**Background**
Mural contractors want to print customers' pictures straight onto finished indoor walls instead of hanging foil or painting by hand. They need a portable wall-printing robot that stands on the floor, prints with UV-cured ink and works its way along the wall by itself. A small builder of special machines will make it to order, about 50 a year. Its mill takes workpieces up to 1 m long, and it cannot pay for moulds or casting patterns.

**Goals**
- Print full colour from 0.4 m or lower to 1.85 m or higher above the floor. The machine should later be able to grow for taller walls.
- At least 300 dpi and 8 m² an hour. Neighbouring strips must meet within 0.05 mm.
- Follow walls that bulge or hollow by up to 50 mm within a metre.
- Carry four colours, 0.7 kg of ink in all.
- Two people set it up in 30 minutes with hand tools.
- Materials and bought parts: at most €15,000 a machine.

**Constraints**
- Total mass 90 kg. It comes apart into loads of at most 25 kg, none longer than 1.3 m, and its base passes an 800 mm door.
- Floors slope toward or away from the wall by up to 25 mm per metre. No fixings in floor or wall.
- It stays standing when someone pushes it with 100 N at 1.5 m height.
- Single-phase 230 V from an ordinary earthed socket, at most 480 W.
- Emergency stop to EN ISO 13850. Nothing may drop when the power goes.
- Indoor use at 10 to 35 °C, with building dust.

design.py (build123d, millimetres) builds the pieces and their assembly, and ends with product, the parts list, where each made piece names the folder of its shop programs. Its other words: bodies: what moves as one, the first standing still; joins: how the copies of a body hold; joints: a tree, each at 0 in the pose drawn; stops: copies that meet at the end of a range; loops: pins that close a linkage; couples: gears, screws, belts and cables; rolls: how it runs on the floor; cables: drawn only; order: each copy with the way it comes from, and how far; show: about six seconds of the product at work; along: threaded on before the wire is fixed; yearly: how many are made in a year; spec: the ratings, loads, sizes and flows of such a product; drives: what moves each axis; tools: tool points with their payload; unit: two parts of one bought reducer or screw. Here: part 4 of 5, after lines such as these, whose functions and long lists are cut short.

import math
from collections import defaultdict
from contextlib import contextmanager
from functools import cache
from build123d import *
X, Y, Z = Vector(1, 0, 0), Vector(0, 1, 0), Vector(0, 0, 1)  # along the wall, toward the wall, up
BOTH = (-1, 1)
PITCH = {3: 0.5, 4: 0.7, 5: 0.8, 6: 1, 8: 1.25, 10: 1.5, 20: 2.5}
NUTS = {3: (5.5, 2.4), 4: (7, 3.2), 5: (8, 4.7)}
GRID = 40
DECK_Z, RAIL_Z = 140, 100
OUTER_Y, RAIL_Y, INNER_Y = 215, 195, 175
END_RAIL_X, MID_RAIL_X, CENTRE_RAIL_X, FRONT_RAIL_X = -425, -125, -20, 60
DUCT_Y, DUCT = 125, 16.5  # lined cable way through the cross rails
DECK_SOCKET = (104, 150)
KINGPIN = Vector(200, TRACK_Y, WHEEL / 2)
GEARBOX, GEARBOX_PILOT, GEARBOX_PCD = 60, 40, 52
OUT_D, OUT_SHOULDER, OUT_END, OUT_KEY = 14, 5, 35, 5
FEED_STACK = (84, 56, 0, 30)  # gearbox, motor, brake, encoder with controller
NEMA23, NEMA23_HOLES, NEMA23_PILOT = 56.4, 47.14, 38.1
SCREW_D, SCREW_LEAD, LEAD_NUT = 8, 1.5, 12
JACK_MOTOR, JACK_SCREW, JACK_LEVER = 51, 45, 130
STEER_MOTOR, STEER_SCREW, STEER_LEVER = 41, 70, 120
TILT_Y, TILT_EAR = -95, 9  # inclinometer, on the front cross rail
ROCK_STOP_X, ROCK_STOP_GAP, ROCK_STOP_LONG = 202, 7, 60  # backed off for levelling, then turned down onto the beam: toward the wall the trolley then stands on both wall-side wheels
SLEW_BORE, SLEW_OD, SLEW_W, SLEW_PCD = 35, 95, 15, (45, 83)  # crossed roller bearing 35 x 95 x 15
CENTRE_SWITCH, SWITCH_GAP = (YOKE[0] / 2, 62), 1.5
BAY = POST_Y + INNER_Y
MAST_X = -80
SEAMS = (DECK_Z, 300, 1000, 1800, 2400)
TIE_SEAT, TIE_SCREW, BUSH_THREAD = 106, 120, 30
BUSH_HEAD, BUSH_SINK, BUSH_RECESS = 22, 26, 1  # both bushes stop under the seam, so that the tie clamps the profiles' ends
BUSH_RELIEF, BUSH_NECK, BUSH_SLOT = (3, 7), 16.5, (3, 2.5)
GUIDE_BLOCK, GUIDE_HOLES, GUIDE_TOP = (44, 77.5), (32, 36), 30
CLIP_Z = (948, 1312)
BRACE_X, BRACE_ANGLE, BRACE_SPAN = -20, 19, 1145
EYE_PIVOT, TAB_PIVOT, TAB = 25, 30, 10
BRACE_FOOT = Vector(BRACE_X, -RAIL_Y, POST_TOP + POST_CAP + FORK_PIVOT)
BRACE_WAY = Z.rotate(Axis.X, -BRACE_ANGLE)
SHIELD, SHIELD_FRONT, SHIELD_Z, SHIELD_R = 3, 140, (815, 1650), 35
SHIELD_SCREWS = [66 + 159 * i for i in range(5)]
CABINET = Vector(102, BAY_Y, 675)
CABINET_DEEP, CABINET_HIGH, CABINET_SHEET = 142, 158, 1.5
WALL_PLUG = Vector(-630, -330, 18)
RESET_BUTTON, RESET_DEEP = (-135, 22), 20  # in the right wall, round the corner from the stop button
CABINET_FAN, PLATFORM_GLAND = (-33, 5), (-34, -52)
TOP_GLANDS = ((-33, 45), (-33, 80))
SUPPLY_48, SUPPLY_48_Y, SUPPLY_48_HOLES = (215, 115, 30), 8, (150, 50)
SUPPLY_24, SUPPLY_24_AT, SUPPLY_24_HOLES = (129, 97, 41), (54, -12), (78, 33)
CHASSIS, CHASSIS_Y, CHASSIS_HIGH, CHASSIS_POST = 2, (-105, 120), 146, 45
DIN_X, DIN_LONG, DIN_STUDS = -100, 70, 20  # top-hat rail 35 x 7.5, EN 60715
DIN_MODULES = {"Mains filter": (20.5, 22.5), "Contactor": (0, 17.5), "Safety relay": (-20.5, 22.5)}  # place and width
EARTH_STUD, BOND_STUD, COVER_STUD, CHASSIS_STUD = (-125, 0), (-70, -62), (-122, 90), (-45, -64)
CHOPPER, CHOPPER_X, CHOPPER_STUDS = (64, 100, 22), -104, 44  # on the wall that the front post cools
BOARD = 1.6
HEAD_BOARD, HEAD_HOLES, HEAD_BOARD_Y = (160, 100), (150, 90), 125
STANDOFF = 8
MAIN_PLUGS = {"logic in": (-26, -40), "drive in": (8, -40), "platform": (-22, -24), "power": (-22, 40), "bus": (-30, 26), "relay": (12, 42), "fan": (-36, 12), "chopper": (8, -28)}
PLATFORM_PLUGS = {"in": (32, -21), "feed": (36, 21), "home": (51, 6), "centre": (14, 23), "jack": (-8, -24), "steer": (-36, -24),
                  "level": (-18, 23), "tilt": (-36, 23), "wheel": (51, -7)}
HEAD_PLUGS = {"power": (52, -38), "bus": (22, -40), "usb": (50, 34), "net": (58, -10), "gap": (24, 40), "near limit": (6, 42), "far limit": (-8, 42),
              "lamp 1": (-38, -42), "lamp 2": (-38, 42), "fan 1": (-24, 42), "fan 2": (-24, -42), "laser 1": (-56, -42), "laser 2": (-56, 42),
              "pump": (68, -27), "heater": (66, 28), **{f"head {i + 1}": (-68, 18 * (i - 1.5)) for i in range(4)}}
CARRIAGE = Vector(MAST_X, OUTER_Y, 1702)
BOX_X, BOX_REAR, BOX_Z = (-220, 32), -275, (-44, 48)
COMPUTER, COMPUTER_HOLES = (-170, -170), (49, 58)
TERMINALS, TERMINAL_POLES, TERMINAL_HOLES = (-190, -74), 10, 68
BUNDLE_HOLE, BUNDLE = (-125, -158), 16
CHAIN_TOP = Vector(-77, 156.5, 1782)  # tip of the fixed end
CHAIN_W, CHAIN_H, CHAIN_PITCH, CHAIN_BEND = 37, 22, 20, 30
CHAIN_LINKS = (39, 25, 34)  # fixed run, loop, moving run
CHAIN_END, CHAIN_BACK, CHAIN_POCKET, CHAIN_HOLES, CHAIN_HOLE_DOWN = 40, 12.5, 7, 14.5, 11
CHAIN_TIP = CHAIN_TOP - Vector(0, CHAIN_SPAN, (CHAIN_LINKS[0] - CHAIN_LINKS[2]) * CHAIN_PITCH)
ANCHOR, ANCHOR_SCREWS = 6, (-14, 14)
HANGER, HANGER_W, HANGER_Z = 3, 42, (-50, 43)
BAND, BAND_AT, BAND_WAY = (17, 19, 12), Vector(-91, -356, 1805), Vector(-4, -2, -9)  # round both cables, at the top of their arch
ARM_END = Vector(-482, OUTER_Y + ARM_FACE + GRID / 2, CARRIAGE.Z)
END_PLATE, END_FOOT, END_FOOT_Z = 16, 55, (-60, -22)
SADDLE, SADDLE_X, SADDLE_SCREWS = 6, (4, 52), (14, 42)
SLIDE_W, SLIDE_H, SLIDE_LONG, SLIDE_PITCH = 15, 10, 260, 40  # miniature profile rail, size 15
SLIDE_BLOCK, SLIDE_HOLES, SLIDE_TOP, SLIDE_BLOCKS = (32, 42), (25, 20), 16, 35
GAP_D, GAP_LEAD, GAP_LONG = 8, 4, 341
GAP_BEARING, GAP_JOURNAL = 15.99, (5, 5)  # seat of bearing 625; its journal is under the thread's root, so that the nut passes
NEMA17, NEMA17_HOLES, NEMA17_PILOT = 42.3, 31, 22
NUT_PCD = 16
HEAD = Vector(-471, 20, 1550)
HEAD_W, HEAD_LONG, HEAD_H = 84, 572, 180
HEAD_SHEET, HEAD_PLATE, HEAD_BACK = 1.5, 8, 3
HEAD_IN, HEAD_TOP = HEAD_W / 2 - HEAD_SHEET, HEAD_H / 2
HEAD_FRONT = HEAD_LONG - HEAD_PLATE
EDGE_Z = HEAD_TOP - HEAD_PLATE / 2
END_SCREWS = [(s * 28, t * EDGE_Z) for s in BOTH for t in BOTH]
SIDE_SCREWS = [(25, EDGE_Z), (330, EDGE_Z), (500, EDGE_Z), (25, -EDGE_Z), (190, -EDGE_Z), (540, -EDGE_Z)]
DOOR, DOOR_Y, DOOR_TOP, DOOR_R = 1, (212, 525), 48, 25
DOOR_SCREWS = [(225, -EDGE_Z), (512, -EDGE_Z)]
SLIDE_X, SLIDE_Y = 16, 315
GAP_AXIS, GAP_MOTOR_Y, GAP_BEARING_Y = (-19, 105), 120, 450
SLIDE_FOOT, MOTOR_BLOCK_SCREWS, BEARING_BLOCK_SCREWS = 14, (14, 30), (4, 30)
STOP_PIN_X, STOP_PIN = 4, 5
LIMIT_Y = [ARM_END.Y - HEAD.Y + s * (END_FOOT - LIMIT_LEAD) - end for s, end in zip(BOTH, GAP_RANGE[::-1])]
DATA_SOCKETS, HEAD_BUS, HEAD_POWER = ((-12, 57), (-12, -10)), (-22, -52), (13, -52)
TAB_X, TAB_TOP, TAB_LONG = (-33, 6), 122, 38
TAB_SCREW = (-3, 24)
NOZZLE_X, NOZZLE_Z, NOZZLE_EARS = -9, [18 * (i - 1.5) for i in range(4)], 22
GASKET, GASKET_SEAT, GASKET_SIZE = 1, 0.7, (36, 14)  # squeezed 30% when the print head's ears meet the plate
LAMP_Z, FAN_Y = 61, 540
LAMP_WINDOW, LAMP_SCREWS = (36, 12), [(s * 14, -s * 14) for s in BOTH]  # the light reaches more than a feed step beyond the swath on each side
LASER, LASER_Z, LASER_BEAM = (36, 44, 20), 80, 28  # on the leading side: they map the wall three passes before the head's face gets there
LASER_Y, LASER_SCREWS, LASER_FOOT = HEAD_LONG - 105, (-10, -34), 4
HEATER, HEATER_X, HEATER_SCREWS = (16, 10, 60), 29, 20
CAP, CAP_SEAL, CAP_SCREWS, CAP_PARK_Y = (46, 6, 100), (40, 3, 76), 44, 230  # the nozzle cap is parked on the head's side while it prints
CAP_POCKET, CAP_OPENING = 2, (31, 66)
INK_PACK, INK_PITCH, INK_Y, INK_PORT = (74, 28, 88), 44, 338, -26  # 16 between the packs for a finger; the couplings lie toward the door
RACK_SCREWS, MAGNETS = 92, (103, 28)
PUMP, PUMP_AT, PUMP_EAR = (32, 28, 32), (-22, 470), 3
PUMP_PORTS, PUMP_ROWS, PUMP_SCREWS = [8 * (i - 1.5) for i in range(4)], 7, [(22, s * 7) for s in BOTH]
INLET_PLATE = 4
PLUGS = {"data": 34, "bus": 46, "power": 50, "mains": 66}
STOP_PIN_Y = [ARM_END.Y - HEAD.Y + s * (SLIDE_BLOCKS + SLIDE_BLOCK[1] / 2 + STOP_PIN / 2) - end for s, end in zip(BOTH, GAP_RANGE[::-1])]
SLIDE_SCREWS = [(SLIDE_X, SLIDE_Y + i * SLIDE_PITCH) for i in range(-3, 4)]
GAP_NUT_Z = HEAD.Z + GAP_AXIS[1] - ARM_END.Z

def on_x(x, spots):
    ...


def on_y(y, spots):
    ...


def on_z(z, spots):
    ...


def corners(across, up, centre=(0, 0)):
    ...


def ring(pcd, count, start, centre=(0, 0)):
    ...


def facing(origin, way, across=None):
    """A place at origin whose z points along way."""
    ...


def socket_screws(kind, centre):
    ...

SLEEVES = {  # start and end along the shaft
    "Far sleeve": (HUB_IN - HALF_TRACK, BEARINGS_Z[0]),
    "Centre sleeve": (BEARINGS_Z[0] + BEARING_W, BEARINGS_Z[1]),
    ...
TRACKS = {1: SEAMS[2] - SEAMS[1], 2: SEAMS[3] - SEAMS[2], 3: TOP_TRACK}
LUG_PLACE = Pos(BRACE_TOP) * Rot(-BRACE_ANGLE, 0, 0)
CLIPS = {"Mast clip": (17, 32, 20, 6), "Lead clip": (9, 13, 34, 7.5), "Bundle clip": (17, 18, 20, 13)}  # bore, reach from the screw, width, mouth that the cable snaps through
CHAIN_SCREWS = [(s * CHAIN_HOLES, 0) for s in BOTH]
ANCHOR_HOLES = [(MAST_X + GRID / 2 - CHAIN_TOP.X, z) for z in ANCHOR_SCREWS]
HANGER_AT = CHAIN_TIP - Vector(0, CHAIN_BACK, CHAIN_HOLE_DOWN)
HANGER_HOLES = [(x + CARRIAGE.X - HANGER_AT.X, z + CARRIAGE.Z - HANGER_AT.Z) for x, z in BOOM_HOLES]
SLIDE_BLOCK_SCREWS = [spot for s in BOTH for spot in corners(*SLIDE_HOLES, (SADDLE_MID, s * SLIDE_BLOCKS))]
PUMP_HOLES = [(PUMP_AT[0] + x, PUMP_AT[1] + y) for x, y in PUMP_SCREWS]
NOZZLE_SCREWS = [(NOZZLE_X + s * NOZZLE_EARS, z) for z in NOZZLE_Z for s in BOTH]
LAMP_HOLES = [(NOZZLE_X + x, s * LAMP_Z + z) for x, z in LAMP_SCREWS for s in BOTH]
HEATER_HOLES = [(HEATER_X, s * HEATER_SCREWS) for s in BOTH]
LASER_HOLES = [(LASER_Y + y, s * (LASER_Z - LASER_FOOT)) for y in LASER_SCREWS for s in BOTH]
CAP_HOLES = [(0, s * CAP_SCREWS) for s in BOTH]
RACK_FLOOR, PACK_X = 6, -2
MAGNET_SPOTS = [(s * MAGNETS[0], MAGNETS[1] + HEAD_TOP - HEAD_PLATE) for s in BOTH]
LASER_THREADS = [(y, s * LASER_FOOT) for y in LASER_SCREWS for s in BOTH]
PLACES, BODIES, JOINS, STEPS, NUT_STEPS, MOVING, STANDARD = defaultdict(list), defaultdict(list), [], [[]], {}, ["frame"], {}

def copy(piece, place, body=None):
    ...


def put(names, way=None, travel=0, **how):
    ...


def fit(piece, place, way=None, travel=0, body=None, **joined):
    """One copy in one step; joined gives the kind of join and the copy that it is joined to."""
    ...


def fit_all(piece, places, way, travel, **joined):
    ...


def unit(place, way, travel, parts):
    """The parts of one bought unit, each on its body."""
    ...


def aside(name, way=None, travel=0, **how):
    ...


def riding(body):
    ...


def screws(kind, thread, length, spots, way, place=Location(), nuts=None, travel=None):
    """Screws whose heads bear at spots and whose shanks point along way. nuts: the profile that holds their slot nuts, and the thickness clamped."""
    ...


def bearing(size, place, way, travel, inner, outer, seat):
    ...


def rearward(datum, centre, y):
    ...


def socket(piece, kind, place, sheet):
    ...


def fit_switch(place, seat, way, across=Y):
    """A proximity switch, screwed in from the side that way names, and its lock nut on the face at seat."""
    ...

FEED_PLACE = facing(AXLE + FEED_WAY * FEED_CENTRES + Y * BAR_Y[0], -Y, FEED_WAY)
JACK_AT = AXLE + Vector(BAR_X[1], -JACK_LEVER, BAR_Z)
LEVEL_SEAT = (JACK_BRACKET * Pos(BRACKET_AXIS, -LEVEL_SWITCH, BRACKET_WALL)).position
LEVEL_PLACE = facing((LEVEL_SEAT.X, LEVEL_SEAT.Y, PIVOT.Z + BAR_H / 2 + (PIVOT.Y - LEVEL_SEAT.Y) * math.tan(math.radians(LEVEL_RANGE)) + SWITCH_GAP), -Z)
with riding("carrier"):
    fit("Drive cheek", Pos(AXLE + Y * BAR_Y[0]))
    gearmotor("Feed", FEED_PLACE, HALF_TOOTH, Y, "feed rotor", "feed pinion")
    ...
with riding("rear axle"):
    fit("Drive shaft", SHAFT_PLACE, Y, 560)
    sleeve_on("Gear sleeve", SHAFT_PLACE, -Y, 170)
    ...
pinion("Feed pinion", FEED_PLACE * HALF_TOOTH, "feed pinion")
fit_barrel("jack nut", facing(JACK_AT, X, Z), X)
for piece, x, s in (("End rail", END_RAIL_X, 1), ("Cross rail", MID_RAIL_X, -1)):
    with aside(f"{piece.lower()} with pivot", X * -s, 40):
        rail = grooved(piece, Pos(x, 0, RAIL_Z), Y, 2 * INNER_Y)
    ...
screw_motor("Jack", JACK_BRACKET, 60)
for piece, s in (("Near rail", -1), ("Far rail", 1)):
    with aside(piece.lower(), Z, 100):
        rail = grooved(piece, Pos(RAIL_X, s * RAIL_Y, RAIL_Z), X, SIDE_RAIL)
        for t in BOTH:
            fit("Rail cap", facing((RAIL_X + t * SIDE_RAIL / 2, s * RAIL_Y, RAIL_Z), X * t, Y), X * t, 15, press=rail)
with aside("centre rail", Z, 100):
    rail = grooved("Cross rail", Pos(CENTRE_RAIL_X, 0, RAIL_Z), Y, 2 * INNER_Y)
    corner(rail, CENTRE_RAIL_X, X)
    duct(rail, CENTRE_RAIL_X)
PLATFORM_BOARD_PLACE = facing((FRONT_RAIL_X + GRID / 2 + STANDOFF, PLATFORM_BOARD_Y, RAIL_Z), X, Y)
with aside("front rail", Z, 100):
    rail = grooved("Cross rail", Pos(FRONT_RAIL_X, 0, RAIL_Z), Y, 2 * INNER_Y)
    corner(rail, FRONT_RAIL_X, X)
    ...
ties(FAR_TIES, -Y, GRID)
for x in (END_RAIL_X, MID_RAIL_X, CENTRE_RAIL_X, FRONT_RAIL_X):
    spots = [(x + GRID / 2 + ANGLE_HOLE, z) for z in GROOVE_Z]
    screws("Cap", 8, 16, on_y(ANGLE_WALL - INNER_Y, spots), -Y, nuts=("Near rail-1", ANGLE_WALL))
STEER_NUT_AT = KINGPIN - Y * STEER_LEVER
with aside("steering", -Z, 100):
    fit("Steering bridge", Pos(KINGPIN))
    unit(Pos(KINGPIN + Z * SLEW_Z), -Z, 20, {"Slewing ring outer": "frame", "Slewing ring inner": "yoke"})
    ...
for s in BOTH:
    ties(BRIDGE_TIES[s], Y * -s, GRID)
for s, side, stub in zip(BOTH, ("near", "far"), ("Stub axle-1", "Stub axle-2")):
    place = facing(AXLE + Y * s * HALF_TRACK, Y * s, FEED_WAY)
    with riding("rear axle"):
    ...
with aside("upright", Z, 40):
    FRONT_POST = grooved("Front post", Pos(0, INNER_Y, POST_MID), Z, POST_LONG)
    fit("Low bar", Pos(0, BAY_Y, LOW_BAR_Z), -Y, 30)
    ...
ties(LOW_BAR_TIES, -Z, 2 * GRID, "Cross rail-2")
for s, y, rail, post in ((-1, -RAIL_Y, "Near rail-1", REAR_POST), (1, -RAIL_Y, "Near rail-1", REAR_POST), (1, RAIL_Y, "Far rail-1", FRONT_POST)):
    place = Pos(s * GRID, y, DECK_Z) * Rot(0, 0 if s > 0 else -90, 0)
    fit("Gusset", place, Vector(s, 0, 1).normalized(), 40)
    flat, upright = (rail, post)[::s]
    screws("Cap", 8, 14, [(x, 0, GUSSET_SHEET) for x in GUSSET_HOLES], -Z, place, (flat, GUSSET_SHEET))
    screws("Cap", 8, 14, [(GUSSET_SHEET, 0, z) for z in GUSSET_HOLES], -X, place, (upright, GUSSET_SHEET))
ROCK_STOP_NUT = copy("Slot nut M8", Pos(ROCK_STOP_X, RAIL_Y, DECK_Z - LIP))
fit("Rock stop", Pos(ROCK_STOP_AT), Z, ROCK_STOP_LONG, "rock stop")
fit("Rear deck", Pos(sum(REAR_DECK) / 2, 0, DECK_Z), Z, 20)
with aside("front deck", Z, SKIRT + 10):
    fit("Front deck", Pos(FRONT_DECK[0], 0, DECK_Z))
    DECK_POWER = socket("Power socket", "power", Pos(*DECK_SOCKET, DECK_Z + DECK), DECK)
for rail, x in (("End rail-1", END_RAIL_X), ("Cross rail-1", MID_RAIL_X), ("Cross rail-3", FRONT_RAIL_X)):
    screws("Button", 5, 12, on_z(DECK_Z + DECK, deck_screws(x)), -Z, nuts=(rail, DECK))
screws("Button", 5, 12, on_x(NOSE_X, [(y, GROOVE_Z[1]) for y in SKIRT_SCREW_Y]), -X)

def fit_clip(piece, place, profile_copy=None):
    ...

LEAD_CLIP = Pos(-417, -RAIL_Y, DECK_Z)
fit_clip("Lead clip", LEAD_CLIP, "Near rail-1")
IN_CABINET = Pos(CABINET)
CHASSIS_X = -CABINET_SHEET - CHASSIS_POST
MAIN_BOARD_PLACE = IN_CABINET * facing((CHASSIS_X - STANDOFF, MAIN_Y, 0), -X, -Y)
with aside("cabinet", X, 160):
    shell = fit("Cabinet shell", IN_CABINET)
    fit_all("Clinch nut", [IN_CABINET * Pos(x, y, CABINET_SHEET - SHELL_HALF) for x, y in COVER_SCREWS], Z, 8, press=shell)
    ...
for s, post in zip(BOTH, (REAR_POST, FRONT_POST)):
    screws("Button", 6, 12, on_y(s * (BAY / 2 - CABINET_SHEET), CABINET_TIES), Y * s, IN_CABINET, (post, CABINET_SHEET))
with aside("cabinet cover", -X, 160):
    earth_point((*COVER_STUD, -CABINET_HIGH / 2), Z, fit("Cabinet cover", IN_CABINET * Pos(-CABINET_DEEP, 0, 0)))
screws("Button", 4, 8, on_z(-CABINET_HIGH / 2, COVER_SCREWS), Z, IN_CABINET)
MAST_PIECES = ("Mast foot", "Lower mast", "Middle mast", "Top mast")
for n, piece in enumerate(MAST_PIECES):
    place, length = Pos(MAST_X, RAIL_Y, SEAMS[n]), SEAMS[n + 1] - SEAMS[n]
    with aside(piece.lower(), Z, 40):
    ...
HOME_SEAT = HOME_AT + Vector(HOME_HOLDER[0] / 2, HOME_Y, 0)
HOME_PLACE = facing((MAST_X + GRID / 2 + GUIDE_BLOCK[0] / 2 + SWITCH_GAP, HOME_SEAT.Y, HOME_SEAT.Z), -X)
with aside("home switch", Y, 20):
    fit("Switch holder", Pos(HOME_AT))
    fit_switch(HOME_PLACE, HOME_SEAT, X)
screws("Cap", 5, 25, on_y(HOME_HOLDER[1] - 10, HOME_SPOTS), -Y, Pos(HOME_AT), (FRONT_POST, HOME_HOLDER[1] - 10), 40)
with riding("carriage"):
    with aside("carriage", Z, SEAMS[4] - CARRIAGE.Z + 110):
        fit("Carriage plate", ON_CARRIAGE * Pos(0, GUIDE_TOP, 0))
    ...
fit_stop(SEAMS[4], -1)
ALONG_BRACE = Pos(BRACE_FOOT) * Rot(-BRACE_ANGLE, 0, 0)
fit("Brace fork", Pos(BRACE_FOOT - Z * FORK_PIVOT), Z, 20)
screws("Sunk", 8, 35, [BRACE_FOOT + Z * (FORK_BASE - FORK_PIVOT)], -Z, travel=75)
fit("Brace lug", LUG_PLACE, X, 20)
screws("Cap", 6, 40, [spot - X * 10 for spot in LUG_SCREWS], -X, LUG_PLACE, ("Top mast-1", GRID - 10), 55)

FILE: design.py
with aside("brace", BRACE_WAY.rotate(Axis.X, 90), 80):
    fit("Brace", ALONG_BRACE * Pos(0, 0, EYE_PIVOT))
    fit("Brace eye", ALONG_BRACE * Pos(0, 0, EYE_PIVOT) * Rot(180, 0, 0), -BRACE_WAY, 20)
    screws("Cap", 8, 30, [(0, 0, 15)], Z, ALONG_BRACE, travel=65)
    fit("Brace tab", ALONG_BRACE * Pos(0, 0, BRACE_SPAN - TAB_PIVOT), BRACE_WAY, 20)
    screws("Sunk", 8, 25, [(0, 0, BRACE_SPAN - TAB_PIVOT + TAB)], -Z, ALONG_BRACE, travel=70)
screws("Sunk", 8, 40, [BRACE_FOOT - X * GRID / 2], X)
screws("Sunk", 8, 25, [(0, -GRID / 2, 0)], Y, LUG_PLACE)
fit("Shield", Pos(BRACE_FOOT - X * GRID / 2), -X, 30)
screws("Button", 5, 8, [(-GRID / 2 - SHIELD, 0, s) for s in SHIELD_SCREWS], X, ALONG_BRACE)
MAST_CLIPS = [facing((MAST_X + GRID, RAIL_Y, z), X, Z) for z in CLIP_Z]
for place, segment in zip(MAST_CLIPS, ("Lower mast-1", "Middle mast-1")):
    fit_clip("Mast clip", place, segment)
ANCHOR_PLACE = Pos(CHAIN_TOP.X, INNER_Y, CHAIN_TOP.Z - CHAIN_HOLE_DOWN)
fit("Chain anchor", ANCHOR_PLACE, -Y, 20)
screws("Sunk", 6, 16, on_y(-ANCHOR, ANCHOR_HOLES), Y, ANCHOR_PLACE, ("Middle mast-1", ANCHOR))


def link_heading(k, scan=0):
    """How far link k is turned about x; the loop rolls along the chain by half the carriage's travel."""
    share = (k + 0.5 - CHAIN_LINKS[0] + scan / 2 / CHAIN_PITCH) / CHAIN_LINKS[1]
    return -90 - 180 * min(max(share, 0), 1)


def link_bend(k, scan=0):
    return link_heading(k, scan) - link_heading(k - 1, scan)


def link_body(k):
    return f"link {k + 1}" if k >= 0 else "frame"


LINK_COUNT = sum(CHAIN_LINKS)
LINK_PLACES = [Pos(CHAIN_TOP - Z * CHAIN_END) * Rot(link_heading(0), 0, 0)]
for k in range(1, LINK_COUNT + 1):
    LINK_PLACES.append(LINK_PLACES[-1] * Pos(0, CHAIN_PITCH, 0) * Rot(link_bend(k), 0, 0))
fit("Chain start", LINK_PLACES[0], -Y, 20)
screws("Cap", 4, 25, on_y(-ANCHOR - CHAIN_BACK - CHAIN_POCKET, CHAIN_SCREWS), Y, ANCHOR_PLACE)
with riding("carriage"):
    with aside("chain hanger", -Y, 30):
        fit("Chain hanger", Pos(HANGER_AT))
        fit("Chain finish", LINK_PLACES[-1], Y, 20)
        fit_all("Nut M4", [facing(HANGER_AT + spot, Y, Z) for spot in on_y(CHAIN_BACK + CHAIN_POCKET, CHAIN_SCREWS)], Y, 10)
        screws("Button", 4, 30, on_y(-HANGER, CHAIN_SCREWS), Y, Pos(HANGER_AT))
    screws("Button", 5, 12, on_y(-HANGER, HANGER_HOLES), Y, Pos(HANGER_AT))
LINKS = [copy("Chain link", LINK_PLACES[k], link_body(k)) for k in range(LINK_COUNT)]
put(LINKS[::2], in_place="threaded")
put(LINKS[1::2], in_place="threaded")

# ---- Head
IN_HEAD = Pos(HEAD)
GAP_PLACE = IN_HEAD * facing((GAP_AXIS[0], GAP_MOTOR_Y, GAP_AXIS[1]), Y, X)
GAP_NUT_PLACE = facing(ARM_END + Vector(-END_PLATE / 2, -END_FOOT, GAP_NUT_Z), -Y, X)
HEAD_BOARD_PLACE = IN_HEAD * facing((HEAD_W / 2 - STANDOFF, HEAD_BOARD_Y, 0), -X, -Y)
TAB_CLIP = IN_HEAD * facing((*TAB_SCREW, TAB_TOP), Z, Y)
CAP_PLACE = IN_HEAD * Pos(HEAD_W / 2, CAP_PARK_Y, 0) * Rot(0, 0, -90)
FLOOR_Z = HEAD_PLATE - HEAD_TOP
NOZZLE_REAR, LAMP_REAR = HEAD_FRONT - 36, HEAD_FRONT - 44
with riding("head"), aside("head", -Z, 140):
    fit("Head floor", IN_HEAD * Pos(0, 0, -EDGE_Z))
    with aside("ink rack", Z, 20):
        rack = fit("Ink rack", IN_HEAD * Pos(0, INK_Y, FLOOR_Z))
        fit_all("Door magnet", [IN_HEAD * facing((-HEAD_W / 2, INK_Y + y, FLOOR_Z + z), X) for y, z in MAGNET_SPOTS], -X, 8, glue=rack)
    screws("Button", 4, 12, [(0, INK_Y + s * RACK_SCREWS, FLOOR_Z + RACK_FLOOR) for s in BOTH], -Z, IN_HEAD)
    fit("Purge pump", IN_HEAD * Pos(*PUMP_AT, FLOOR_Z), Z, 20)
    screws("Button", 4, 10, on_z(FLOOR_Z + PUMP_EAR, PUMP_HOLES), -Z, IN_HEAD)
    with aside("nozzle plate", Y, 100):
        fit("Nozzle plate", IN_HEAD * Pos(0, HEAD_FRONT, 0))
        fit_all("Head gasket", [IN_HEAD * Pos(NOZZLE_X, HEAD_FRONT + GASKET_SEAT, z) for z in NOZZLE_Z], -Y, 10)
        heads = fit_all("Print head", [IN_HEAD * Pos(NOZZLE_X, HEAD_FRONT, z) for z in NOZZLE_Z], -Y, 20)
        screws("Cap", 3, 10, on_y(HEAD_FRONT - 3, NOZZLE_SCREWS), Y, IN_HEAD, travel=55)
        for head, z in zip(heads, NOZZLE_Z):
            fit("Damper", IN_HEAD * Pos(NOZZLE_X - 8, NOZZLE_REAR, z), -Y, 20, press=head)
        fit_all("UV spot", [IN_HEAD * Pos(NOZZLE_X, HEAD_FRONT, s * LAMP_Z) for s in BOTH], -Y, 90)
        fit("Head heater", IN_HEAD * Pos(HEATER_X, HEAD_FRONT, 0), -Y, 20)
        screws("Sunk", 3, 12, on_y(HEAD_LONG, LAMP_HOLES + HEATER_HOLES), -Y, IN_HEAD)
    with aside("slide", Z, 40):
        top = fit("Head top", IN_HEAD * Pos(0, 0, EDGE_Z))
        fit("Slide rail", IN_HEAD * Pos(SLIDE_X, SLIDE_Y, HEAD_TOP), Z, 20)
        screws("Cap", 3, 12, on_z(HEAD_TOP + SLIDE_H - 4.5, SLIDE_SCREWS), -Z, IN_HEAD, travel=22)
        with riding("carriage"):
            fit_all("Slide block", [Pos(HEAD.X + SLIDE_X, ARM_END.Y + s * SLIDE_BLOCKS, HEAD.Z + HEAD_TOP) for s in BOTH], -Y, 150)
        fit_all("Stop pin", [IN_HEAD * Pos(STOP_PIN_X, y, HEAD_TOP - 7) for y in STOP_PIN_Y], Z, 25, press=top)
        for y in LIMIT_Y:
            fit_switch(IN_HEAD * Pos(GAP_AXIS[0], y, HEAD_TOP + 0.5), HEAD + (GAP_AXIS[0], y, HEAD_TOP - HEAD_PLATE), -Z)
        with aside("gap drive", Z, 50):
            fit("Gap motor block", IN_HEAD * Pos(GAP_AXIS[0], GAP_MOTOR_Y, GAP_AXIS[1]))
            unit(GAP_PLACE, -Y, GAP_LONG + 10, {"Gap motor": None, "Gap screw": "gap screw"})
            screws("Cap", 3, 10, on_z(6, corners(NEMA17_HOLES, NEMA17_HOLES)), -Z, GAP_PLACE, travel=20)
            with riding("carriage"), aside("gap nut", Y, 280):
                fit("Arm end plate", Pos(ARM_END))
                fit("Gap nut", GAP_NUT_PLACE, -Y, 20)
                screws("Cap", 3, 10, [(0, s * NUT_PCD / 2, 3.5) for s in BOTH], -Z, GAP_NUT_PLACE)
        screws("Cap", 4, 20, [(x, GAP_MOTOR_Y + 5, HEAD_TOP + SLIDE_FOOT) for x in MOTOR_BLOCK_SCREWS], -Z, IN_HEAD)
        with aside("gap bearing", Y, 30):
            support = fit("Gap bearing block", IN_HEAD * Pos(GAP_AXIS[0], GAP_BEARING_Y, GAP_AXIS[1]))
            bearing(625, GAP_PLACE * Pos(0, 0, GAP_LONG - GAP_JOURNAL[1]), Y, 15, "gap screw", "head", support)
            JOINS.append(["Bearing 625 inner-1", "Gap screw-1", "press"])  # on the screw's k5 journal
        screws("Cap", 4, 20, [(x, GAP_BEARING_Y + 6, HEAD_TOP + SLIDE_FOOT) for x in BEARING_BLOCK_SCREWS], -Z, IN_HEAD)
    screws("Sunk", 3, 16, on_y(HEAD_LONG, END_SCREWS), -Y, IN_HEAD)
    with aside("head back", -Y, 50):
        fit("Head back", IN_HEAD)
        HEAD_SOCKETS = [socket(piece, kind, rearward(HEAD, centre, 0), HEAD_BACK) for piece, kind, centre in (
            ("Red socket", "data", DATA_SOCKETS[0]), ("Black socket", "data", DATA_SOCKETS[1]), ("Bus socket", "bus", HEAD_BUS), ("Power socket", "power", HEAD_POWER))]
        fit_clip("Bundle clip", TAB_CLIP)
    screws("Button", 3, 10, on_y(0, END_SCREWS), Y, IN_HEAD)
    for s, piece in zip(BOTH, ("Head left side", "Head right side")):
        with aside(piece.lower(), X * s, 30):
            side = fit(piece, IN_HEAD * Pos(s * HEAD_IN, 0, 0))
            place = IN_HEAD * facing((s * HEAD_IN, FAN_Y, -s * LAMP_Z), X * -s, Y)
            fit("Lamp fan", place, X * -s, 15)
            screws("Button", 3, 8, on_z(-HEAD_SHEET, corners(32, 32)), Z, place)
            if s > 0:
                fit_all("Clinch standoff", [HEAD_BOARD_PLACE * Pos(x, y, -STANDOFF) for x, y in corners(*HEAD_HOLES)], X, 12, press=side)
                fit_all("Clinch nut", [CAP_PLACE * facing(spot, -Y) for spot in on_y(-HEAD_SHEET, CAP_HOLES)], -X, 8, press=side)
                fit("Head board", HEAD_BOARD_PLACE, -X, 15)
                screws("Button", 3, 6, on_z(BOARD, corners(*HEAD_HOLES)), -Z, HEAD_BOARD_PLACE)
                fit_all("Laser sensor", [IN_HEAD * Pos(HEAD_W / 2, LASER_Y, t * LASER_Z) for t in BOTH], X, 15)
                screws("Button", 3, 6, on_x(HEAD_IN, LASER_HOLES), X, IN_HEAD)
        screws("Button", 3, 8, on_x(s * HEAD_W / 2, SIDE_SCREWS), X * -s, IN_HEAD)
    with aside("nozzle cap", X, 20):
        cap = fit("Nozzle cap", CAP_PLACE)
        fit("Cap seal", CAP_PLACE * Pos(0, CAP_POCKET, 0), -X, 10, glue=cap)
    fit_all("Cap thumb screw", [CAP_PLACE * facing(spot, Y) for spot in on_y(CAP[1], CAP_HOLES)], X, 20)
    INK_PLACES = [Vector(PACK_X, INK_Y + INK_PITCH * (i - 1.5), FLOOR_Z + RACK_FLOOR) for i in range(4)]
    fit_all("Ink pack", [IN_HEAD * Pos(spot) for spot in INK_PLACES], -X, 90, rests=rack)
    fit("Ink door", IN_HEAD * Pos(-HEAD_W / 2, 0, 0), -X, 15)
    screws("Button", 3, 10, on_x(-HEAD_W / 2 - DOOR, DOOR_SCREWS), X, IN_HEAD)
with riding("carriage"):
    screws("Cap", 3, 8, on_z(SADDLE - 1.5, SLIDE_BLOCK_SCREWS), -Z, SADDLE_PLACE)
    screws("Cap", 8, 25, on_x(9 - END_PLATE, [(0, s * GRID / 2) for s in BOTH]), X, Pos(ARM_END), travel=40)

for body, piece, (mate, place) in (("frame", "Mains plug", MAINS), ("frame", "Power plug", DECK_POWER), ("carriage", "Bus plug", CARRIAGE_BUS), ("carriage", "Power plug", CARRIAGE_POWER),
                                   *[("head", piece, mate) for piece, mate in zip(("Data plug", "Data plug", "Bus plug", "Power plug"), HEAD_SOCKETS)]):
    fit(piece, place, Plane(place).z_dir, 25, body, press=mate)
fit("Wall plug", facing(WALL_PLUG, -Y, X), Z, 40)
put([copy("Cable band", facing(BAND_AT, BAND_WAY), "carriage")], in_place="tied")


def pruned(steps):
    """Without the nut steps of profiles that take no nuts."""
    return [{**step, "steps": pruned(step["steps"])} if "group" in step else step for step in steps if step.get("put", True)]


def placed(piece, shape):
    return [place * shape for place in PLACES[piece]]


# ======================================================================== product

PROFILE, PLATE, BENT, STAINLESS, GEAR_STEEL = "aluminium 6063-T6", "aluminium 6061-T6", "aluminium 5052-H32", "stainless steel 304", "alloy steel 42CrMo4"
ANODISED, BRUSHED, BLACK = "aluminium", "stainless steel", "black plastic"
MADE = {
    (PROFILE, "#9a9c9e paint"): ["Near rail", "Far rail", "End rail", "Rear post", "Top bar"],
    (PROFILE, ANODISED): ["Cross rail", "Corner angle", "Motor bracket", "Jack bracket", "Front post", "Low bar", "Diagonal", *MAST_PIECES, "Brace", "Cross arm"],
    (PLATE, ANODISED): ["Drive cheek", "Axle cheek", "Carrier bar", "Jack bar", "Pivot block", "Steering bridge", "Steering beam", "Kingpin yoke", "Post cap", "Stop block", "Switch holder",
                        "Brace fork", "Brace eye", "Brace tab", "Brace lug", "Chain anchor", "Carriage plate", "Carriage spacer", "Motor plate", "Boom post", "Chain hanger",
                        "Arm end plate", "Slide saddle", "Head top", "Head floor", "Gap motor block", "Gap bearing block"],
    (PLATE, "black anodised aluminium"): ["Nozzle plate", "Chain boom"],
    (BENT, "#7d7f82 paint"): ["Gusset"],
    (BENT, ANODISED): ["Rear deck", "Front deck", "Cabinet shell", "Cabinet cover", "Cabinet chassis", "Carriage tray", "Carriage cover", "Head left side", "Head right side", "Head back"],
    (STAINLESS, BRUSHED): [*SLEEVES],
    ("stainless steel 430", BRUSHED): ["Ink door"],
    ("stainless steel 303", BRUSHED): ["Hub washer"],
    ("hardened shaft steel", "ground steel"): ["Drive shaft"],
    (GEAR_STEEL, "blackened steel"): ["Feed pinion", "Feed gear", "Stub axle"],
    ("brass C360", "brass"): ["Tie seat", "Tie nut"],
    ("phosphor bronze", "bronze"): ["Barrel nut"],
    ("PC", "clear"): ["Shield"],
    ("foam", "white plastic"): ["Head gasket", "Cap seal"],  # expanded PTFE, which bears the ink
    ("PA12", BLACK): ["Ink rack", "Nozzle cap", "Pinion shroud", *CLIPS],
    ("FR4", "green plastic"): ["Main board", "Platform board", "Head board"],
}


def thread(d, start, end, male=False, pitch=None):
    return {"male": male, "d": d, "pitch": pitch or PITCH[d], "from": list(start), "to": list(end)}


def threads(d, spots, way, depth):
    return [thread(d, spot, spot + way * depth) for spot in spots]


def bought(name, material, finish, grams=None, *tapped_holes, **more):
    listed = [t for group in tapped_holes for t in (group if isinstance(group, list) else [group])]
    return {"bought": name, "material": material, "finish": finish, **({"grams": grams} if grams else {}), **({"threads": listed} if listed else {}), **more}


def gearmotor_parts(name, sold_as, grams):
    return {f"{name} gearbox": bought(sold_as, "steel", ANODISED, grams[0], threads(5, on_z(0, ring(GEARBOX_PCD, 4, 45)), -Z, 12)),
            f"{name} output": bought(sold_as, "steel", "ground steel", 300, threads(5, [Z * OUT_END], -Z, 12.5)),
            f"{name} stator": bought(sold_as, "laminated steel", "black paint", grams[1]),
            f"{name} rotor": bought(sold_as, "steel", "ground steel", grams[2]),
            f"{name} controller": bought(sold_as, "aluminium", "dark grey paint", 150)}


def screw_motor_parts(name, motor, torque, long, grams):
    sold_as = f"lead screw stepper motor NEMA 23 x {motor}, {torque} N m, 1.5 A, Tr8 x 1.5, {long} long"
    return {f"{name} motor": bought(sold_as, "laminated steel", "black paint", grams[0]),
            f"{name} screw": bought(sold_as, STAINLESS, "rolled steel", grams[1], thread(SCREW_D, Z * 3, Z * long, True, SCREW_LEAD))}


FEED_UNIT = "closed-loop stepper 48 V 1.3 N m with encoder, CAN controller with safe torque off, and planetary gearbox 20:1"
SCAN_UNIT = "closed-loop stepper 48 V 3.5 N m with 3 N m power-off brake 24 V 11 W, encoder, CAN controller with safe torque off and brake output, and planetary gearbox 10:1"
GAP_UNIT = "lead screw stepper motor NEMA 17 x 48 with encoder, 0.55 N m, 1.5 A, Tr8 x 4, 341 long with a journal of 5, with nut"
STOP_UNIT = "emergency stop head for a 22.3 hole, red mushroom 40 on a yellow collar, turn to release"
RACK_SET = "ground rack and pinion set, pitch 5, 60 teeth, rack 20 x 15 in three lengths"
DRIVE_WHEEL, FREE_WHEEL = "drive wheel 150 x 40, polyurethane on polyamide, keyed bore 20", "wheel 150 x 40, polyurethane on polyamide, seats for two 6004"
SLEW_UNIT = "bolted crossed roller bearing 35 x 95 x 15, static 22.3 kN"
BOUGHT = {
    **STANDARD,
    **{f"Slot nut M{m}": bought(f"sliding T-slot nut, slot 8, M{m}", "mild steel", "zinc steel", 11, threads(m, [Vector()], -Z, 6.4)) for m in (4, 5, 6, 8)},
    **{f"Bearing {size} {race}": {"bought": f"BEARING {size}"} for size in (6004, 625) for race in ("inner", "outer")},
    "Pivot pin": {"bought": "ISO2338 12x45"}, "Rock pin": {"bought": "ISO2338 12x60"}, "Mast dowel": {"bought": "ISO2338 8x30"}, "Stop pin": {"bought": "ISO2338 5x16"},
    "Key dowel": {"bought": "ISO2338 10x30"}, "Locating pin": {"bought": "ISO2338 5x20"},
    **{piece: bought(size, "stainless steel 303", BRUSHED)  # the kind that is made for aluminium sheet
       for piece, size in (("Clinch nut", "CLINCH M4"), ("Clinch stud", "STUD M4x8"), ("Clinch standoff", "STANDOFF M3x8"))},
    **{f"Nut M{m}": {"bought": f"ISO4032 M{m}"} for m in NUTS}, "Switch nut": {"bought": "ISO4035 M8x1"}, "Door magnet": {"bought": "MAGNET 8x3"},
    "Wheel key": bought("parallel key DIN 6885 A 6 x 6 x 32", "steel C45", "ground steel"),
    "Gear key": bought("parallel key DIN 6885 A 6 x 6 x 16", "steel C45", "ground steel"),
    "Pinion washer": bought("wide washer 5.3 x 20 x 1.5", "mild steel", "zinc steel"),
    "Toothed washer": bought("toothed lock washer DIN 6797 A 4.3", "spring steel", "zinc steel"),
    "Duct liner": bought("ribbed cable bush 16.5 x 14.5 x 40, with flange", "PA6", BLACK),
    "Pivot bush": bought("flanged bronze bush 12 x 14 x 15, flange 20", "bronze", "bronze"),
    "Board spacer": bought("spacer sleeve 4.3 x 10 x 8", "PA6", "white plastic"),
    "Chassis post": bought("hexagon standoff M4 x 45, female-female", "brass", "nickel", 12, threads(4, [Vector()], Z, CHASSIS_POST)),
    "Rail cap": bought("cap for profile 80 x 40 with ribbed pegs, grey", "PA6-GF30", "#8e9092 plastic"),
    "Arm cap": bought("cap for profile 80 x 40 with ribbed pegs, black", "PA6-GF30", BLACK),
    "Bundle grommet": bought("rubber grommet for a 24 hole", "rubber EPDM", "black rubber"),
    "Drive wheel": bought(DRIVE_WHEEL, "PA6", "#dfe2e6 plastic", 330), "Drive tyre": bought(DRIVE_WHEEL, "TPU", "#4a4c50 rubber", 190),
    "Free wheel": bought(FREE_WHEEL, "PA6", "#dfe2e6 plastic", 310), "Free tyre": bought(FREE_WHEEL, "TPU", "#4a4c50 rubber", 190),
    **gearmotor_parts("Feed", FEED_UNIT, (750, 600, 250)), **gearmotor_parts("Scan", SCAN_UNIT, (600, 1050, 450)),
    "Scan brake": bought(SCAN_UNIT, "steel", "zinc steel", 380),
    **screw_motor_parts("Jack", JACK_MOTOR, 1, JACK_SCREW, (460, 190)), **screw_motor_parts("Steer", STEER_MOTOR, 0.55, STEER_SCREW, (370, 150)),
    "Lead nut": bought("round trapezoidal nut Tr8 x 1.5, 12 x 12, greased", "bronze", "bronze", 7, thread(SCREW_D, Z * -LEAD_NUT / 2, Z * LEAD_NUT / 2, False, SCREW_LEAD)),
    "Rock stop": bought("knurled thumb screw DIN 653 M8 x 60 with locking patch", STAINLESS, BRUSHED, 55, thread(8, Vector(), Z * -ROCK_STOP_LONG, True)),
    "Inclinometer": bought("inclinometer, two axes, 5 degrees, resolves 0.001 degree, temperature compensated, 24 V, CAN", "aluminium", "black anodised aluminium", 90),
    "Read head": bought("read head for a magnetic code ring, 24 V, 32768 counts a turn", "zinc alloy", "dark grey paint", 20),
    "Code ring": bought("self-adhesive magnetic code ring 43 x 52 x 3", "ferrite", "dark grey plastic", 8),
    "Slewing ring inner": bought(SLEW_UNIT, "bearing steel", "ground steel", 250, threads(4, on_z(0, ring(SLEW_PCD[0], 8, 22.5)), Z, SLEW_W)),
    "Slewing ring outer": bought(SLEW_UNIT, "bearing steel", "ground steel", 370),
    "Proximity switch": bought("inductive proximity switch M8 x 1, 24 V, 3 mm on all metals", "brass", "nickel", 12, thread(8, Z * -0.5, Z * -30, True, 1)),
    **{f"{level} guide": bought(f"profile rail 20, {TRACKS[n]} long, of a set matched and ground for butt joints", "bearing steel", "ground steel", round(2.2 * TRACKS[n])) for n, level in enumerate(("Lower", "Middle", "Top"), 1)},
    **{piece: bought(RACK_SET, "steel C45", "blackened steel") for piece in ("Lower rack", "Middle rack", "Top rack", "Scan pinion")},
    "Guide block": bought("ball carriage for profile rail 20, preloaded, with wipers", "bearing steel", "ground steel", 300, threads(5, on_y(GUIDE_TOP, corners(*GUIDE_HOLES)), -Y, 6)),
    "Buffer": bought("rubber buffer 20 x 15 with M6 stud", "rubber NR", "black rubber", 14, thread(6, Vector(), Z * -18, True)),
    **{piece: bought("drag chain 37 x 22, pitch 20, least radius 38, with end brackets", "PA6-GF30", BLACK) for piece in ("Chain start", "Chain link", "Chain finish")},
    "Drive supply": bought("enclosed power supply 48 V 350 W, 7.3 A, 215 x 115 x 30", "aluminium", ANODISED, 760, threads(4, on_z(0, corners(*SUPPLY_48_HOLES)), Z, 5)),
    "Logic supply": bought("enclosed power supply 24 V 150 W, 6.3 A, 129 x 97 x 41", "aluminium", ANODISED, 480, threads(3, on_z(0, corners(*SUPPLY_24_HOLES)), Z, 5)),
    "Brake chopper": bought("brake chopper for 48 V drives, clamps at 52 V, 50 W mean, 500 W peak, on a base plate", "aluminium", "black anodised aluminium", 190),
    "Din rail": bought(f"top-hat rail 35 x 7.5, {DIN_LONG} long", "galvanised steel", "zinc steel"),
    "Mains filter": bought("mains filter 250 V 6 A with fuse T 6.3 A and DIN rail clip", "PC", "grey plastic", 180),
    "Contactor": bought("contactor 250 V 20 A, 2 NO and a mirror contact, coil 24 V, with DIN rail clip", "PC", "grey plastic", 130),
    "Safety relay": bought("safety relay 24 V, two channels, monitored reset, 3 NO 8 A, with DIN rail clip", "PC", "yellow plastic", 160),
    "Mains switch": bought("latching mains switch 250 V 6 A, two poles, square bezel, for a 12 hole", "PA6 V0", "#c4c8cc plastic", 10, thread(12, Vector(), Z * -12, True, 0.75)),
    "Reset button": bought("push button 12 mm, flush, 1 NO, 24 V 2 A", STAINLESS, BRUSHED, 8, thread(12, Vector(), Z * -12, True, 0.75)),
    "Panel nut M12": bought("panel nut M12 x 0.75", "brass", "nickel", 1, thread(12, Vector(), Z * 2.5, False, 0.75)),
    "Earth tag": bought("ring terminal M4 for the earth wire", "copper", "tin"),
    "Cabinet fan": bought("fan 60 x 60 x 25, 24 V 2 W", "PBT-GF30", BLACK, 60, threads(4, on_z(0, corners(50, 50)), Z, 25)),
    "Lamp fan": bought("fan 40 x 40 x 10, 24 V 1.2 W", "PBT-GF30", BLACK, 17, threads(3, on_z(0, corners(32, 32)), Z, 10)),
    "Stop collar": bought(STOP_UNIT, "PA6", "yellow plastic", 14, thread(22, Z * -14, Z * -0.5, True, 1.5)),
    "Stop knob": bought(STOP_UNIT, "PA6", "#c8281e plastic", 14),
    "Stop contacts": bought("contact block 2 NC 10 A with fixing ring, for the 22 mm stop button", "PA6", "grey plastic", 32, thread(22, Vector(), Z * -13.5, False, 1.5)),
    "Stop disc": bought("yellow legend disc 52 for a 22 mm button", "PVC", "yellow plastic"),
    "Mains inlet": bought("locking mains inlet 250 V 16 A, D size", "PA6 V0", BLACK, 25),
    "Inlet plate": bought("fixing plate for a D size socket, two M3", "mild steel", "zinc steel", 10, threads(3, on_z(0, socket_screws("mains", (0, 0))), -Z, INLET_PLATE)),
    "Mains plug": bought("locking mains connector 250 V 16 A", "PA6 V0", BLACK, 45),
    "Cable band": bought("hook-and-loop cable tie, 12 wide", "PA6", BLACK, 1),
    "Wall plug": bought("moulded earthed mains plug CEE 7/7, 250 V 16 A, on a 3 x 1.5 lead", "PVC", "orange plastic", 50),
    "Red socket": bought("sealed USB 3.0 panel socket, flange 36 x 42, red", "PA6", "#c8281e plastic", 25),
    "Black socket": bought("sealed Ethernet panel socket, flange 36 x 42, black", "PA6", BLACK, 25),
    "Data plug": bought("locking data plug for a sealed panel socket", "PA6", BLACK, 20),
    "Bus socket": bought("flange socket M12, 5 pins, 60 V 4 A", "brass", "nickel", 25),
    "Bus plug": bought("cable plug M12, 5 pins, 60 V 4 A", "PA6", BLACK, 22),
    "Power socket": bought("flange socket, 6 + PE, 250 V 10 A", "PA6", BLACK, 20),
    "Power plug": bought("cable plug, 6 + PE, 250 V 10 A", "PA6", BLACK, 28),
    "Gland": bought("cable gland M12 x 1.5, for 4 to 7", "PA6", BLACK, 4, thread(12, Vector(), Z * -8, True, 1.5)),
    "Gland nut": bought("gland lock nut M12 x 1.5", "PA6", BLACK, 1, thread(12, Vector(), Z * 4, False, 1.5)),
    "Start button": bought("push button 30 mm, flush, 2 NO, 24 V 3 A", STAINLESS, BRUSHED, 55, thread(30, Vector(), Z * -24, True, 1.5)),
    "Start button nut": bought("panel nut M30 x 1.5", "brass", "nickel", 12, thread(30, Vector(), Z * 4, False, 1.5)),
    "Antenna": bought("WLAN stub antenna with bulkhead", "ABS", BLACK, 10, thread(8, Vector(), Z * -10, True, 0.75)),
    "Ready lamp": bought("pilot lamp 8 mm, amber LED 24 V", "PC", "#ff9a40 plastic", 4, thread(8, Vector(), Z * -18, True, 0.75)),
    "Panel nut M8": bought("panel nut M8 x 0.75", "brass", "nickel", 1, thread(8, Vector(), Z * 2.5, False, 0.75)),
    "Computer": bought("single-board computer, four cores, WLAN and USB 3.0, 24 V 8 W, with heat sink", "FR4", "green plastic", 110, threads(3, on_z(0, corners(*COMPUTER_HOLES)), Z, 7)),
    "Terminal strip": bought(f"terminal strip, {TERMINAL_POLES} poles, 16 A", "PA6", "grey plastic", 50, threads(3, [Y * s * TERMINAL_HOLES / 2 for s in BOTH], Z, 8)),
    "Slide rail": bought("miniature profile rail 15, 260 long", "bearing steel", "ground steel", 275),
    "Slide block": bought("ball carriage for miniature profile rail 15, sealed", "bearing steel", "ground steel", 59, threads(3, on_z(SLIDE_TOP, corners(*SLIDE_HOLES)), -Z, 4)),
    "Gap motor": bought(GAP_UNIT, "laminated steel", "black paint", 340, threads(3, on_z(0, corners(NEMA17_HOLES, NEMA17_HOLES)), -Z, 4.5)),
    "Gap screw": bought(GAP_UNIT, STAINLESS, "rolled steel", 190, thread(GAP_D, Z * 3, Z * (GAP_LONG - GAP_JOURNAL[1]), True, GAP_LEAD)),
    "Gap nut": bought("flanged lead screw nut Tr8 x 4", "brass", "brass", 14, thread(GAP_D, Z * 3.5, Z * -11.5, False, GAP_LEAD)),
    "Print head": bought("piezo print head, 128 nozzles, 185 dpi, 12 kHz, 35 V", "PPS-GF40", "dark grey plastic", 18),
    "Damper": bought("ink damper with filter and demand valve, holds the nozzles 3 mbar under the air; its purge bypass opens at 150 mbar", "PP", BLACK, 8),
    "Purge pump": bought("ink pump, four channels, 24 V 4 W, 400 mbar, free flow at rest", "PP", BLACK, 70),
    "Head heater": bought("heater block 24 V 10 W with thermistor and thermal fuse", "aluminium", ANODISED, 28, threads(3, [Z * s * HEATER_SCREWS for s in BOTH], -Y, 6)),
    "Cap thumb screw": bought("knurled thumb screw DIN 653 M4 x 12", STAINLESS, BRUSHED, 6, thread(4, Vector(), Z * -12, True)),
    "UV spot": bought("UV LED lamp 395 nm, window 36 x 12, 1 A 17 W, on its heat sink", "aluminium", "black anodised aluminium", 130, threads(3, on_y(0, LAMP_SCREWS), -Y, 6)),
    "Laser sensor": bought("laser distance sensor 50 to 250 mm, 24 V, 0 to 10 V", "aluminium", "dark grey paint", 45, threads(3, on_x(0, LASER_THREADS), X, 6)),
    "Ink pack": bought("UV ink pack 160 ml, bag under a spring at 20 mbar, with quick coupling", "HDPE", BLACK, 195),
}
MAST_LONG = {piece: SEAMS[n + 1] - SEAMS[n] for n, piece in enumerate(MAST_PIECES)}
MADE_THREADS = {
    "Tie seat": [thread(20, Z * BUSH_RELIEF[1], Z * BUSH_THREAD, True)],
    "Tie nut": [thread(20, Z * BUSH_RELIEF[1], Z * BUSH_THREAD, True), thread(8, Z * BUSH_RECESS, Z * BUSH_THREAD)],
    **{piece: [thread(20, Vector(), Z * (BUSH_THREAD + 5))] * (n > 0) + [thread(20, Z * top, Z * (top - BUSH_THREAD - 5))] * (n < 3) for n, (piece, top) in enumerate(MAST_LONG.items())},
}

# ======================================================================== cables

def laid(body, d, *spots, place=Location()):
    """Straight legs through the spots, with bends of three diameters' radius."""
    spots = [(place * Pos(spot)).position if isinstance(spot, tuple) else spot for spot in spots]
    ways = [(b - a).normalized() for a, b in zip(spots, spots[1:])]
    marks = [(spots[0], ways[0])]
    for spot, before, after in zip(spots[1:], ways, ways[1:]):
        cut = 3 * d * math.tan(math.radians(before.get_angle(after)) / 2)
        marks += [(spot - before * cut, before), (spot + after * cut, after)]
    marks.append((spots[-1], ways[-1]))
    return [[body, list(at), list(way)] for k, (at, way) in enumerate(marks) if k == 0 or (at - marks[k - 1][0]).length > 0.5]


def hung(body, first, *spots, last):
    """A free curve through the spots, that leaves along first and arrives along last."""
    spots = [Vector(spot) for spot in spots]
    ways = [first, *[(b - a).normalized() + (c - b).normalized() for a, b, c in zip(spots, spots[1:], spots[2:])], last]
    return [[body, list(at), list(Vector(way).normalized())] for at, way in zip(spots, ways)]


def cable(d, colour, *parts):
    return {"d": d, "finish": f"{colour} rubber", "through": [mark for part in parts for mark in part]}


def lead(d, colour, body, *spots, place=Location()):
    return cable(d, colour, laid(body, d, *spots, place=place))


def plug(place, spot, rise):
    """From a board's socket straight out."""
    return [(place * Pos(*spot, height)).position for height in (BOARD, rise)]


def main_plug(name, rise):
    return plug(MAIN_BOARD_PLACE, MAIN_PLUGS[name], rise)


def platform_plug(name, rise):
    return plug(PLATFORM_BOARD_PLACE, PLATFORM_PLUGS[name], rise)


def head_plug(name, rise):
    return plug(HEAD_BOARD_PLACE, HEAD_PLUGS[name], rise)


def mast_cable(colour, source, rise, gland, s, *arch):
    """From the main board out of the cabinet's top, up the mast, through the chain and over to the carriage."""
    x, y = gland
    lane = CHAIN_TOP + X * (4 * s - 2.5)
    clips = [(place * Pos(end, CLIPS["Mast clip"][1] + 4 * s, 11)).position for place in MAST_CLIPS for end in (-12, 12)]
    return cable(7, colour,
                 laid("frame", 7, *main_plug(source, rise), (CHASSIS_X - STANDOFF - rise, y - 25, 48.5), (x - 45, y, 48.5), (x, y, 48.5), (x, y, 100), place=IN_CABINET),
                 hung("frame", (-0.1, 0.3, 1), CABINET + (x - 3, y + 8, 135), (25, 125 + 6 * s, 868 - 6 * s), clips[0], last=Z),
                 hung("frame", Z, *clips[1:], last=Z),
                 hung("frame", Z, (-51, 160 + 4 * s, 1440), (-53, 140 + 4 * s, 1640), lane - Y * 52, last=Z),
                 hung("frame", -Z, lane, lane - Z * CHAIN_END, last=-Z),
                 [[link_body(k), list((LINK_PLACES[k] * Pos(4 * s - 2.5, CHAIN_PITCH / 2, 0)).position), list(Plane(LINK_PLACES[k]).y_dir)] for k in range(1, LINK_COUNT, 2)],
                 hung("carriage", Z, CHAIN_TIP + (4 * s - 2.5, 0, 22), *arch, last=Y))


def plug_end(mate, kind):
    return (mate[1] * Pos(0, 0, PLUGS[kind])).position


FILTER_X, RELAY_X = (DIN_X + DIN_MODULES[piece][0] for piece in ("Mains filter", "Safety relay"))
INK_LANES = [PUMP_AT[0] + x for x in PUMP_PORTS]
PORT_Z = FLOOR_Z + PUMP[2] + 6
BUNDLE_START = CARRIAGE + Vector(*BUNDLE_HOLE, BOX_Z[0] + 4)
BUNDLE_END = (TAB_CLIP * Pos(-30, CLIPS["Bundle clip"][1], 11)).position
ARM_EYE, LEAD_EYE = (ARM_CLIP * Pos(0, CLIPS["Bundle clip"][1], 11)).position, (LEAD_CLIP * Pos(0, CLIPS["Lead clip"][1], 7)).position

# Mains, 100 to 240 V, 480 W: wall plug, locking inlet, switch, fused filter T 6.3 A, logic supply, and through the contactor the drive supply.
#     Earth: the inlet's wire has its own stud on the shell; bonds join lid, filter, drive supply, chassis and logic supply. Only 48 V and 24 V leave the cabinet.
# 48 V, 7.3 A, drive supply: straight to the main board, which fuses two branches; no contact switches the 48 V, and the supply's soft start charges the capacitors.
#     The brake chopper plugged into that board takes the 100 W that the sinking carriage gives back.
#     Platform cable, 4 A: platform board, feed motor (its own controller and encoder, 3 A peak, on CAN).
#     Grey power cable, 6.3 A: terminal strip, scan motor (its own controller and encoder, 4.2 A peak, on CAN; the top switch is on its limit input).
# 24 V, 6.3 A, logic supply: main board (cabinet fan, safety relay), and two branches fused at 2.5 A.
#     Platform cable: inclinometer, wheel read head, level, steering centre and scan home switches.
#     Grey power cable: computer, start button, ready lamp; head board with gap encoder, two limit switches, two laser sensors, two lamp fans,
#     head heater and its thermistor, and the 35 V of the four print heads.
# Enable, the same 24 V through the safety relay's second and third contact, one to each cable:
#     Platform cable, 2.5 A: motor supply of the jack and steering drivers of 1.5 A, safe torque off of the feed controller.
#     Grey power cable, 4 A: safe torque off and brake output of the scan controller, motor supply of the gap driver of 1.5 A, two 1 A lamp drivers, purge pump.
#     That output passes enable on to the brake's coil only while the motor holds the carriage: not before the 48 V is up, nor after a fault of the drive.
# Violet cable: CAN, ended with 120 ohms on the platform and head boards. The head's bus lead carries it on, with the scan encoder's drop clock.
# Stop: both contacts of the button go to the safety relay. Its first contact drops the contactor, whose mirror contact it watches; the others take away enable,
#     so that all five motors lose torque, the lamps go out and the scan brake closes, whatever the 48 V or the firmware does. From 500 mm/s the carriage stops in 45 mm.
#     The start button resets the relay by a core of its own in the grey cable; the cabinet's reset button lies in parallel, for a carriage that has stopped out of reach.
CABLES = [
    cable(9, "orange", hung("frame", -Y, plug_end(MAINS, "mains"), (70, -292, 590), (48, -280, 481), (3, -262, 371), (-81, -245, 270), (-193, -228, 209), (-300, -198, 171), LEAD_EYE + X * 20, last=-X),
          hung("frame", -X, LEAD_EYE - X * 20, (-495, -192, 100), (-560, -208, 22), (-615, -255, 6), WALL_PLUG, last=-Y)),
    # cabinet
    *[lead(d, colour, "frame", *spots, place=IN_CABINET) for d, colour, *spots in (
        (4, "brown", (-32, -133, -23), (-32, -116, -23), (-30, -116, -52), (-30, -130, -52)),  # inlet to switch
        (3, "brown", (-30, -130, -58), (-30, -120, -58), (FILTER_X, -120, -58), (FILTER_X, -120, -45)),  # switch to filter
        (3, "brown", (FILTER_X, -106, 45), (FILTER_X, -106, 60), (DIN_X, -106, 60), (DIN_X, -106, 45)),  # filter to contactor
        (4, "brown", (DIN_X, -109, -45), (DIN_X, -109, -64), (-21, -109, -64), (-21, -109, -28.5), (-21, -94.5, -28.5)),  # contactor to drive supply
        (4, "brown", (FILTER_X, -114, 45), (FILTER_X, -114, 66), (-94.5, -2.5, 66), (-94.5, -2.5, 16.5), (-66.5, -2.5, 16.5)),  # filter to logic supply
        (2.5, "green", (-24, -133, -19), (-24, -125, -19), (-24, -125, 0), (-8, *EARTH_STUD)),  # earth
        *[(2.5, "green", (BOND_STUD[0], -147, BOND_STUD[1]), (BOND_STUD[0], -134, BOND_STUD[1]), *spots) for spots in (
            ((BOND_STUD[0], -100, -72), (-100, 130, -72), (-122, 130, -62), (*COVER_STUD, -62), (*COVER_STUD, -71)),  # lid's bond, with slack
            ((FILTER_X, -128, -56), (FILTER_X, -128, -45)),  # filter
            ((-56, -113, -40), (-56, -113, -9.5), (-21, -113, -9.5), (-21, -94.5, -9.5)),  # drive supply
            ((-66, -100, -68), (-66, *CHASSIS_STUD), (CHASSIS_X - 8, *CHASSIS_STUD)))],  # chassis
        (2.5, "green", (CHASSIS_X - 8, *CHASSIS_STUD), (-84, *CHASSIS_STUD), (-84, -2.5, -2.5), (-66.5, -2.5, -2.5)),  # logic supply
        (4, "red", *main_plug("drive in", 45), (-99.5, -66, -68), (-62, -109, -68), (-62, -109, 28.5), (-21, -109, 28.5), (-21, -94.5, 28.5)),  # 48 V
        (4, "red", *main_plug("chopper", 75.5), (-130, BAY / 2 - CABINET_SHEET - CHOPPER[2], MAIN_PLUGS["chopper"][1])),
        (3, "yellow", (-45, -130, 58), (RELAY_X, -130, 58), (RELAY_X, -130, 45)),  # stop button to the relay
        (3, "yellow", (-RESET_DEEP, *RESET_BUTTON), (-58, *RESET_BUTTON), *[(x, RESET_BUTTON[0], z) for x, z in ((-58, 58), (RELAY_X, 58), (RELAY_X, 45))]),  # reset button to the relay's 24 V and reset input, two cores
        (3, "grey", (RELAY_X, -140, 45), (RELAY_X, -140, 56), (DIN_X, -140, 56), (DIN_X, -140, 45)),  # contactor's coil and mirror contact
        (4, "grey", *main_plug("relay", 66), (RELAY_X, -101.5, 36)),
        (4, "red", *main_plug("logic in", 38), (-92.5, -2.5, -40.5), (-66.5, -2.5, -40.5)),
        (2.5, "black", *main_plug("fan", 48), (-102.5, 124, 5), (-74, 124, 5), (-63, 134, 5)))],
    mast_cable("violet", "bus", 72, TOP_GLANDS[0], -1, (-85, -205, 1768), (-88, -300, 1815), (-97, -356, 1803), (-113, -300, 1764), (-125, -200, 1738), plug_end(CARRIAGE_BUS, "bus")),
    mast_cable("grey", "power", 58, TOP_GLANDS[1], 1, (-77, -205, 1764), (-80, -300, 1812), (-89, -358, 1797), (-106, -305, 1740), (-120, -222, 1697), plug_end(CARRIAGE_POWER, "power")),
    # platform
    lead(7, "grey", "frame", *platform_plug("in", 26), (*DECK_SOCKET, 79), (*DECK_SOCKET, DECK_Z - 20)),
    lead(7, "grey", "frame", plug_end(DECK_POWER, "power"), (*DECK_SOCKET, 230), (68, 204, 330),
         *[CABINET + spot for spot in ((PLATFORM_GLAND[0], 224, PLATFORM_GLAND[1]), (PLATFORM_GLAND[0], 126, PLATFORM_GLAND[1]), (-110, 126, PLATFORM_GLAND[1]))], *main_plug("platform", 55.5)[::-1]),

    cable(5, "black", laid("frame", 5, *platform_plug("feed", 26), (114, DUCT_Y - 2, RAIL_Z + 3), (MID_RAIL_X - 30, DUCT_Y - 2, RAIL_Z + 3)),
          laid("carrier", 5, (-205, DUCT_Y - 2, RAIL_Z), (-253, DUCT_Y - 8, 90), (FEED_PLACE * Pos(14, 0, -sum(FEED_STACK) - 8)).position)),
    lead(4, "black", "frame", *platform_plug("jack", 40), (128, DUCT_Y + 1, RAIL_Z - 3.5), (JACK_AT.X + 10, DUCT_Y + 1, RAIL_Z - 3.5), (JACK_AT.X + 10, 40, 125), (JACK_AT.X + 10, JACK_AT.Y + NEMA23 / 2, 125)),
    lead(3, "grey", "frame", *platform_plug("level", 24), (112, DUCT_Y - 4, RAIL_Z - 2.5), (JACK_AT.X, DUCT_Y - 4, RAIL_Z - 2.5), (JACK_AT.X, 40, 128), (JACK_AT.X, LEVEL_SEAT.Y, 128), (LEVEL_PLACE * Pos(0, 0, -33)).position),
    lead(3, "violet", "frame", *platform_plug("tilt", 20), (96, -55, RAIL_Z), (96, TILT_Y + 22, RAIL_Z)),
    cable(3, "grey", laid("frame", 3, *platform_plug("wheel", 30), (118, 81, 52), (150, 100, 52)),
          laid("beam", 3, (174, 135, 52), (174, 262, 52), (177, 280, KINGPIN.Z), (177, 295.5, KINGPIN.Z))),
    lead(4, "black", "frame", *platform_plug("steer", 37), (125, STEER_NUT_AT.Y + NEMA23 / 2, 76)),
    lead(3, "grey", "frame", *platform_plug("centre", 14), (102, 100, 135), (KINGPIN.X + CENTRE_SWITCH[0], KINGPIN.Y + CENTRE_SWITCH[1], 135), KINGPIN + Vector(*CENTRE_SWITCH, 49.5)),
    lead(3, "grey", "frame", *platform_plug("home", 14), (102, DUCT_Y + 4, RAIL_Z + 1.5), (MAST_X, DUCT_Y + 4, RAIL_Z + 1.5), (MAST_X, 168, 148), (-126, 168, 148), (-126, HOME_SEAT.Y, 148),
         (12, HOME_SEAT.Y, 148), (12, HOME_SEAT.Y, HOME_SEAT.Z), (HOME_PLACE * Pos(0, 0, -33)).position),
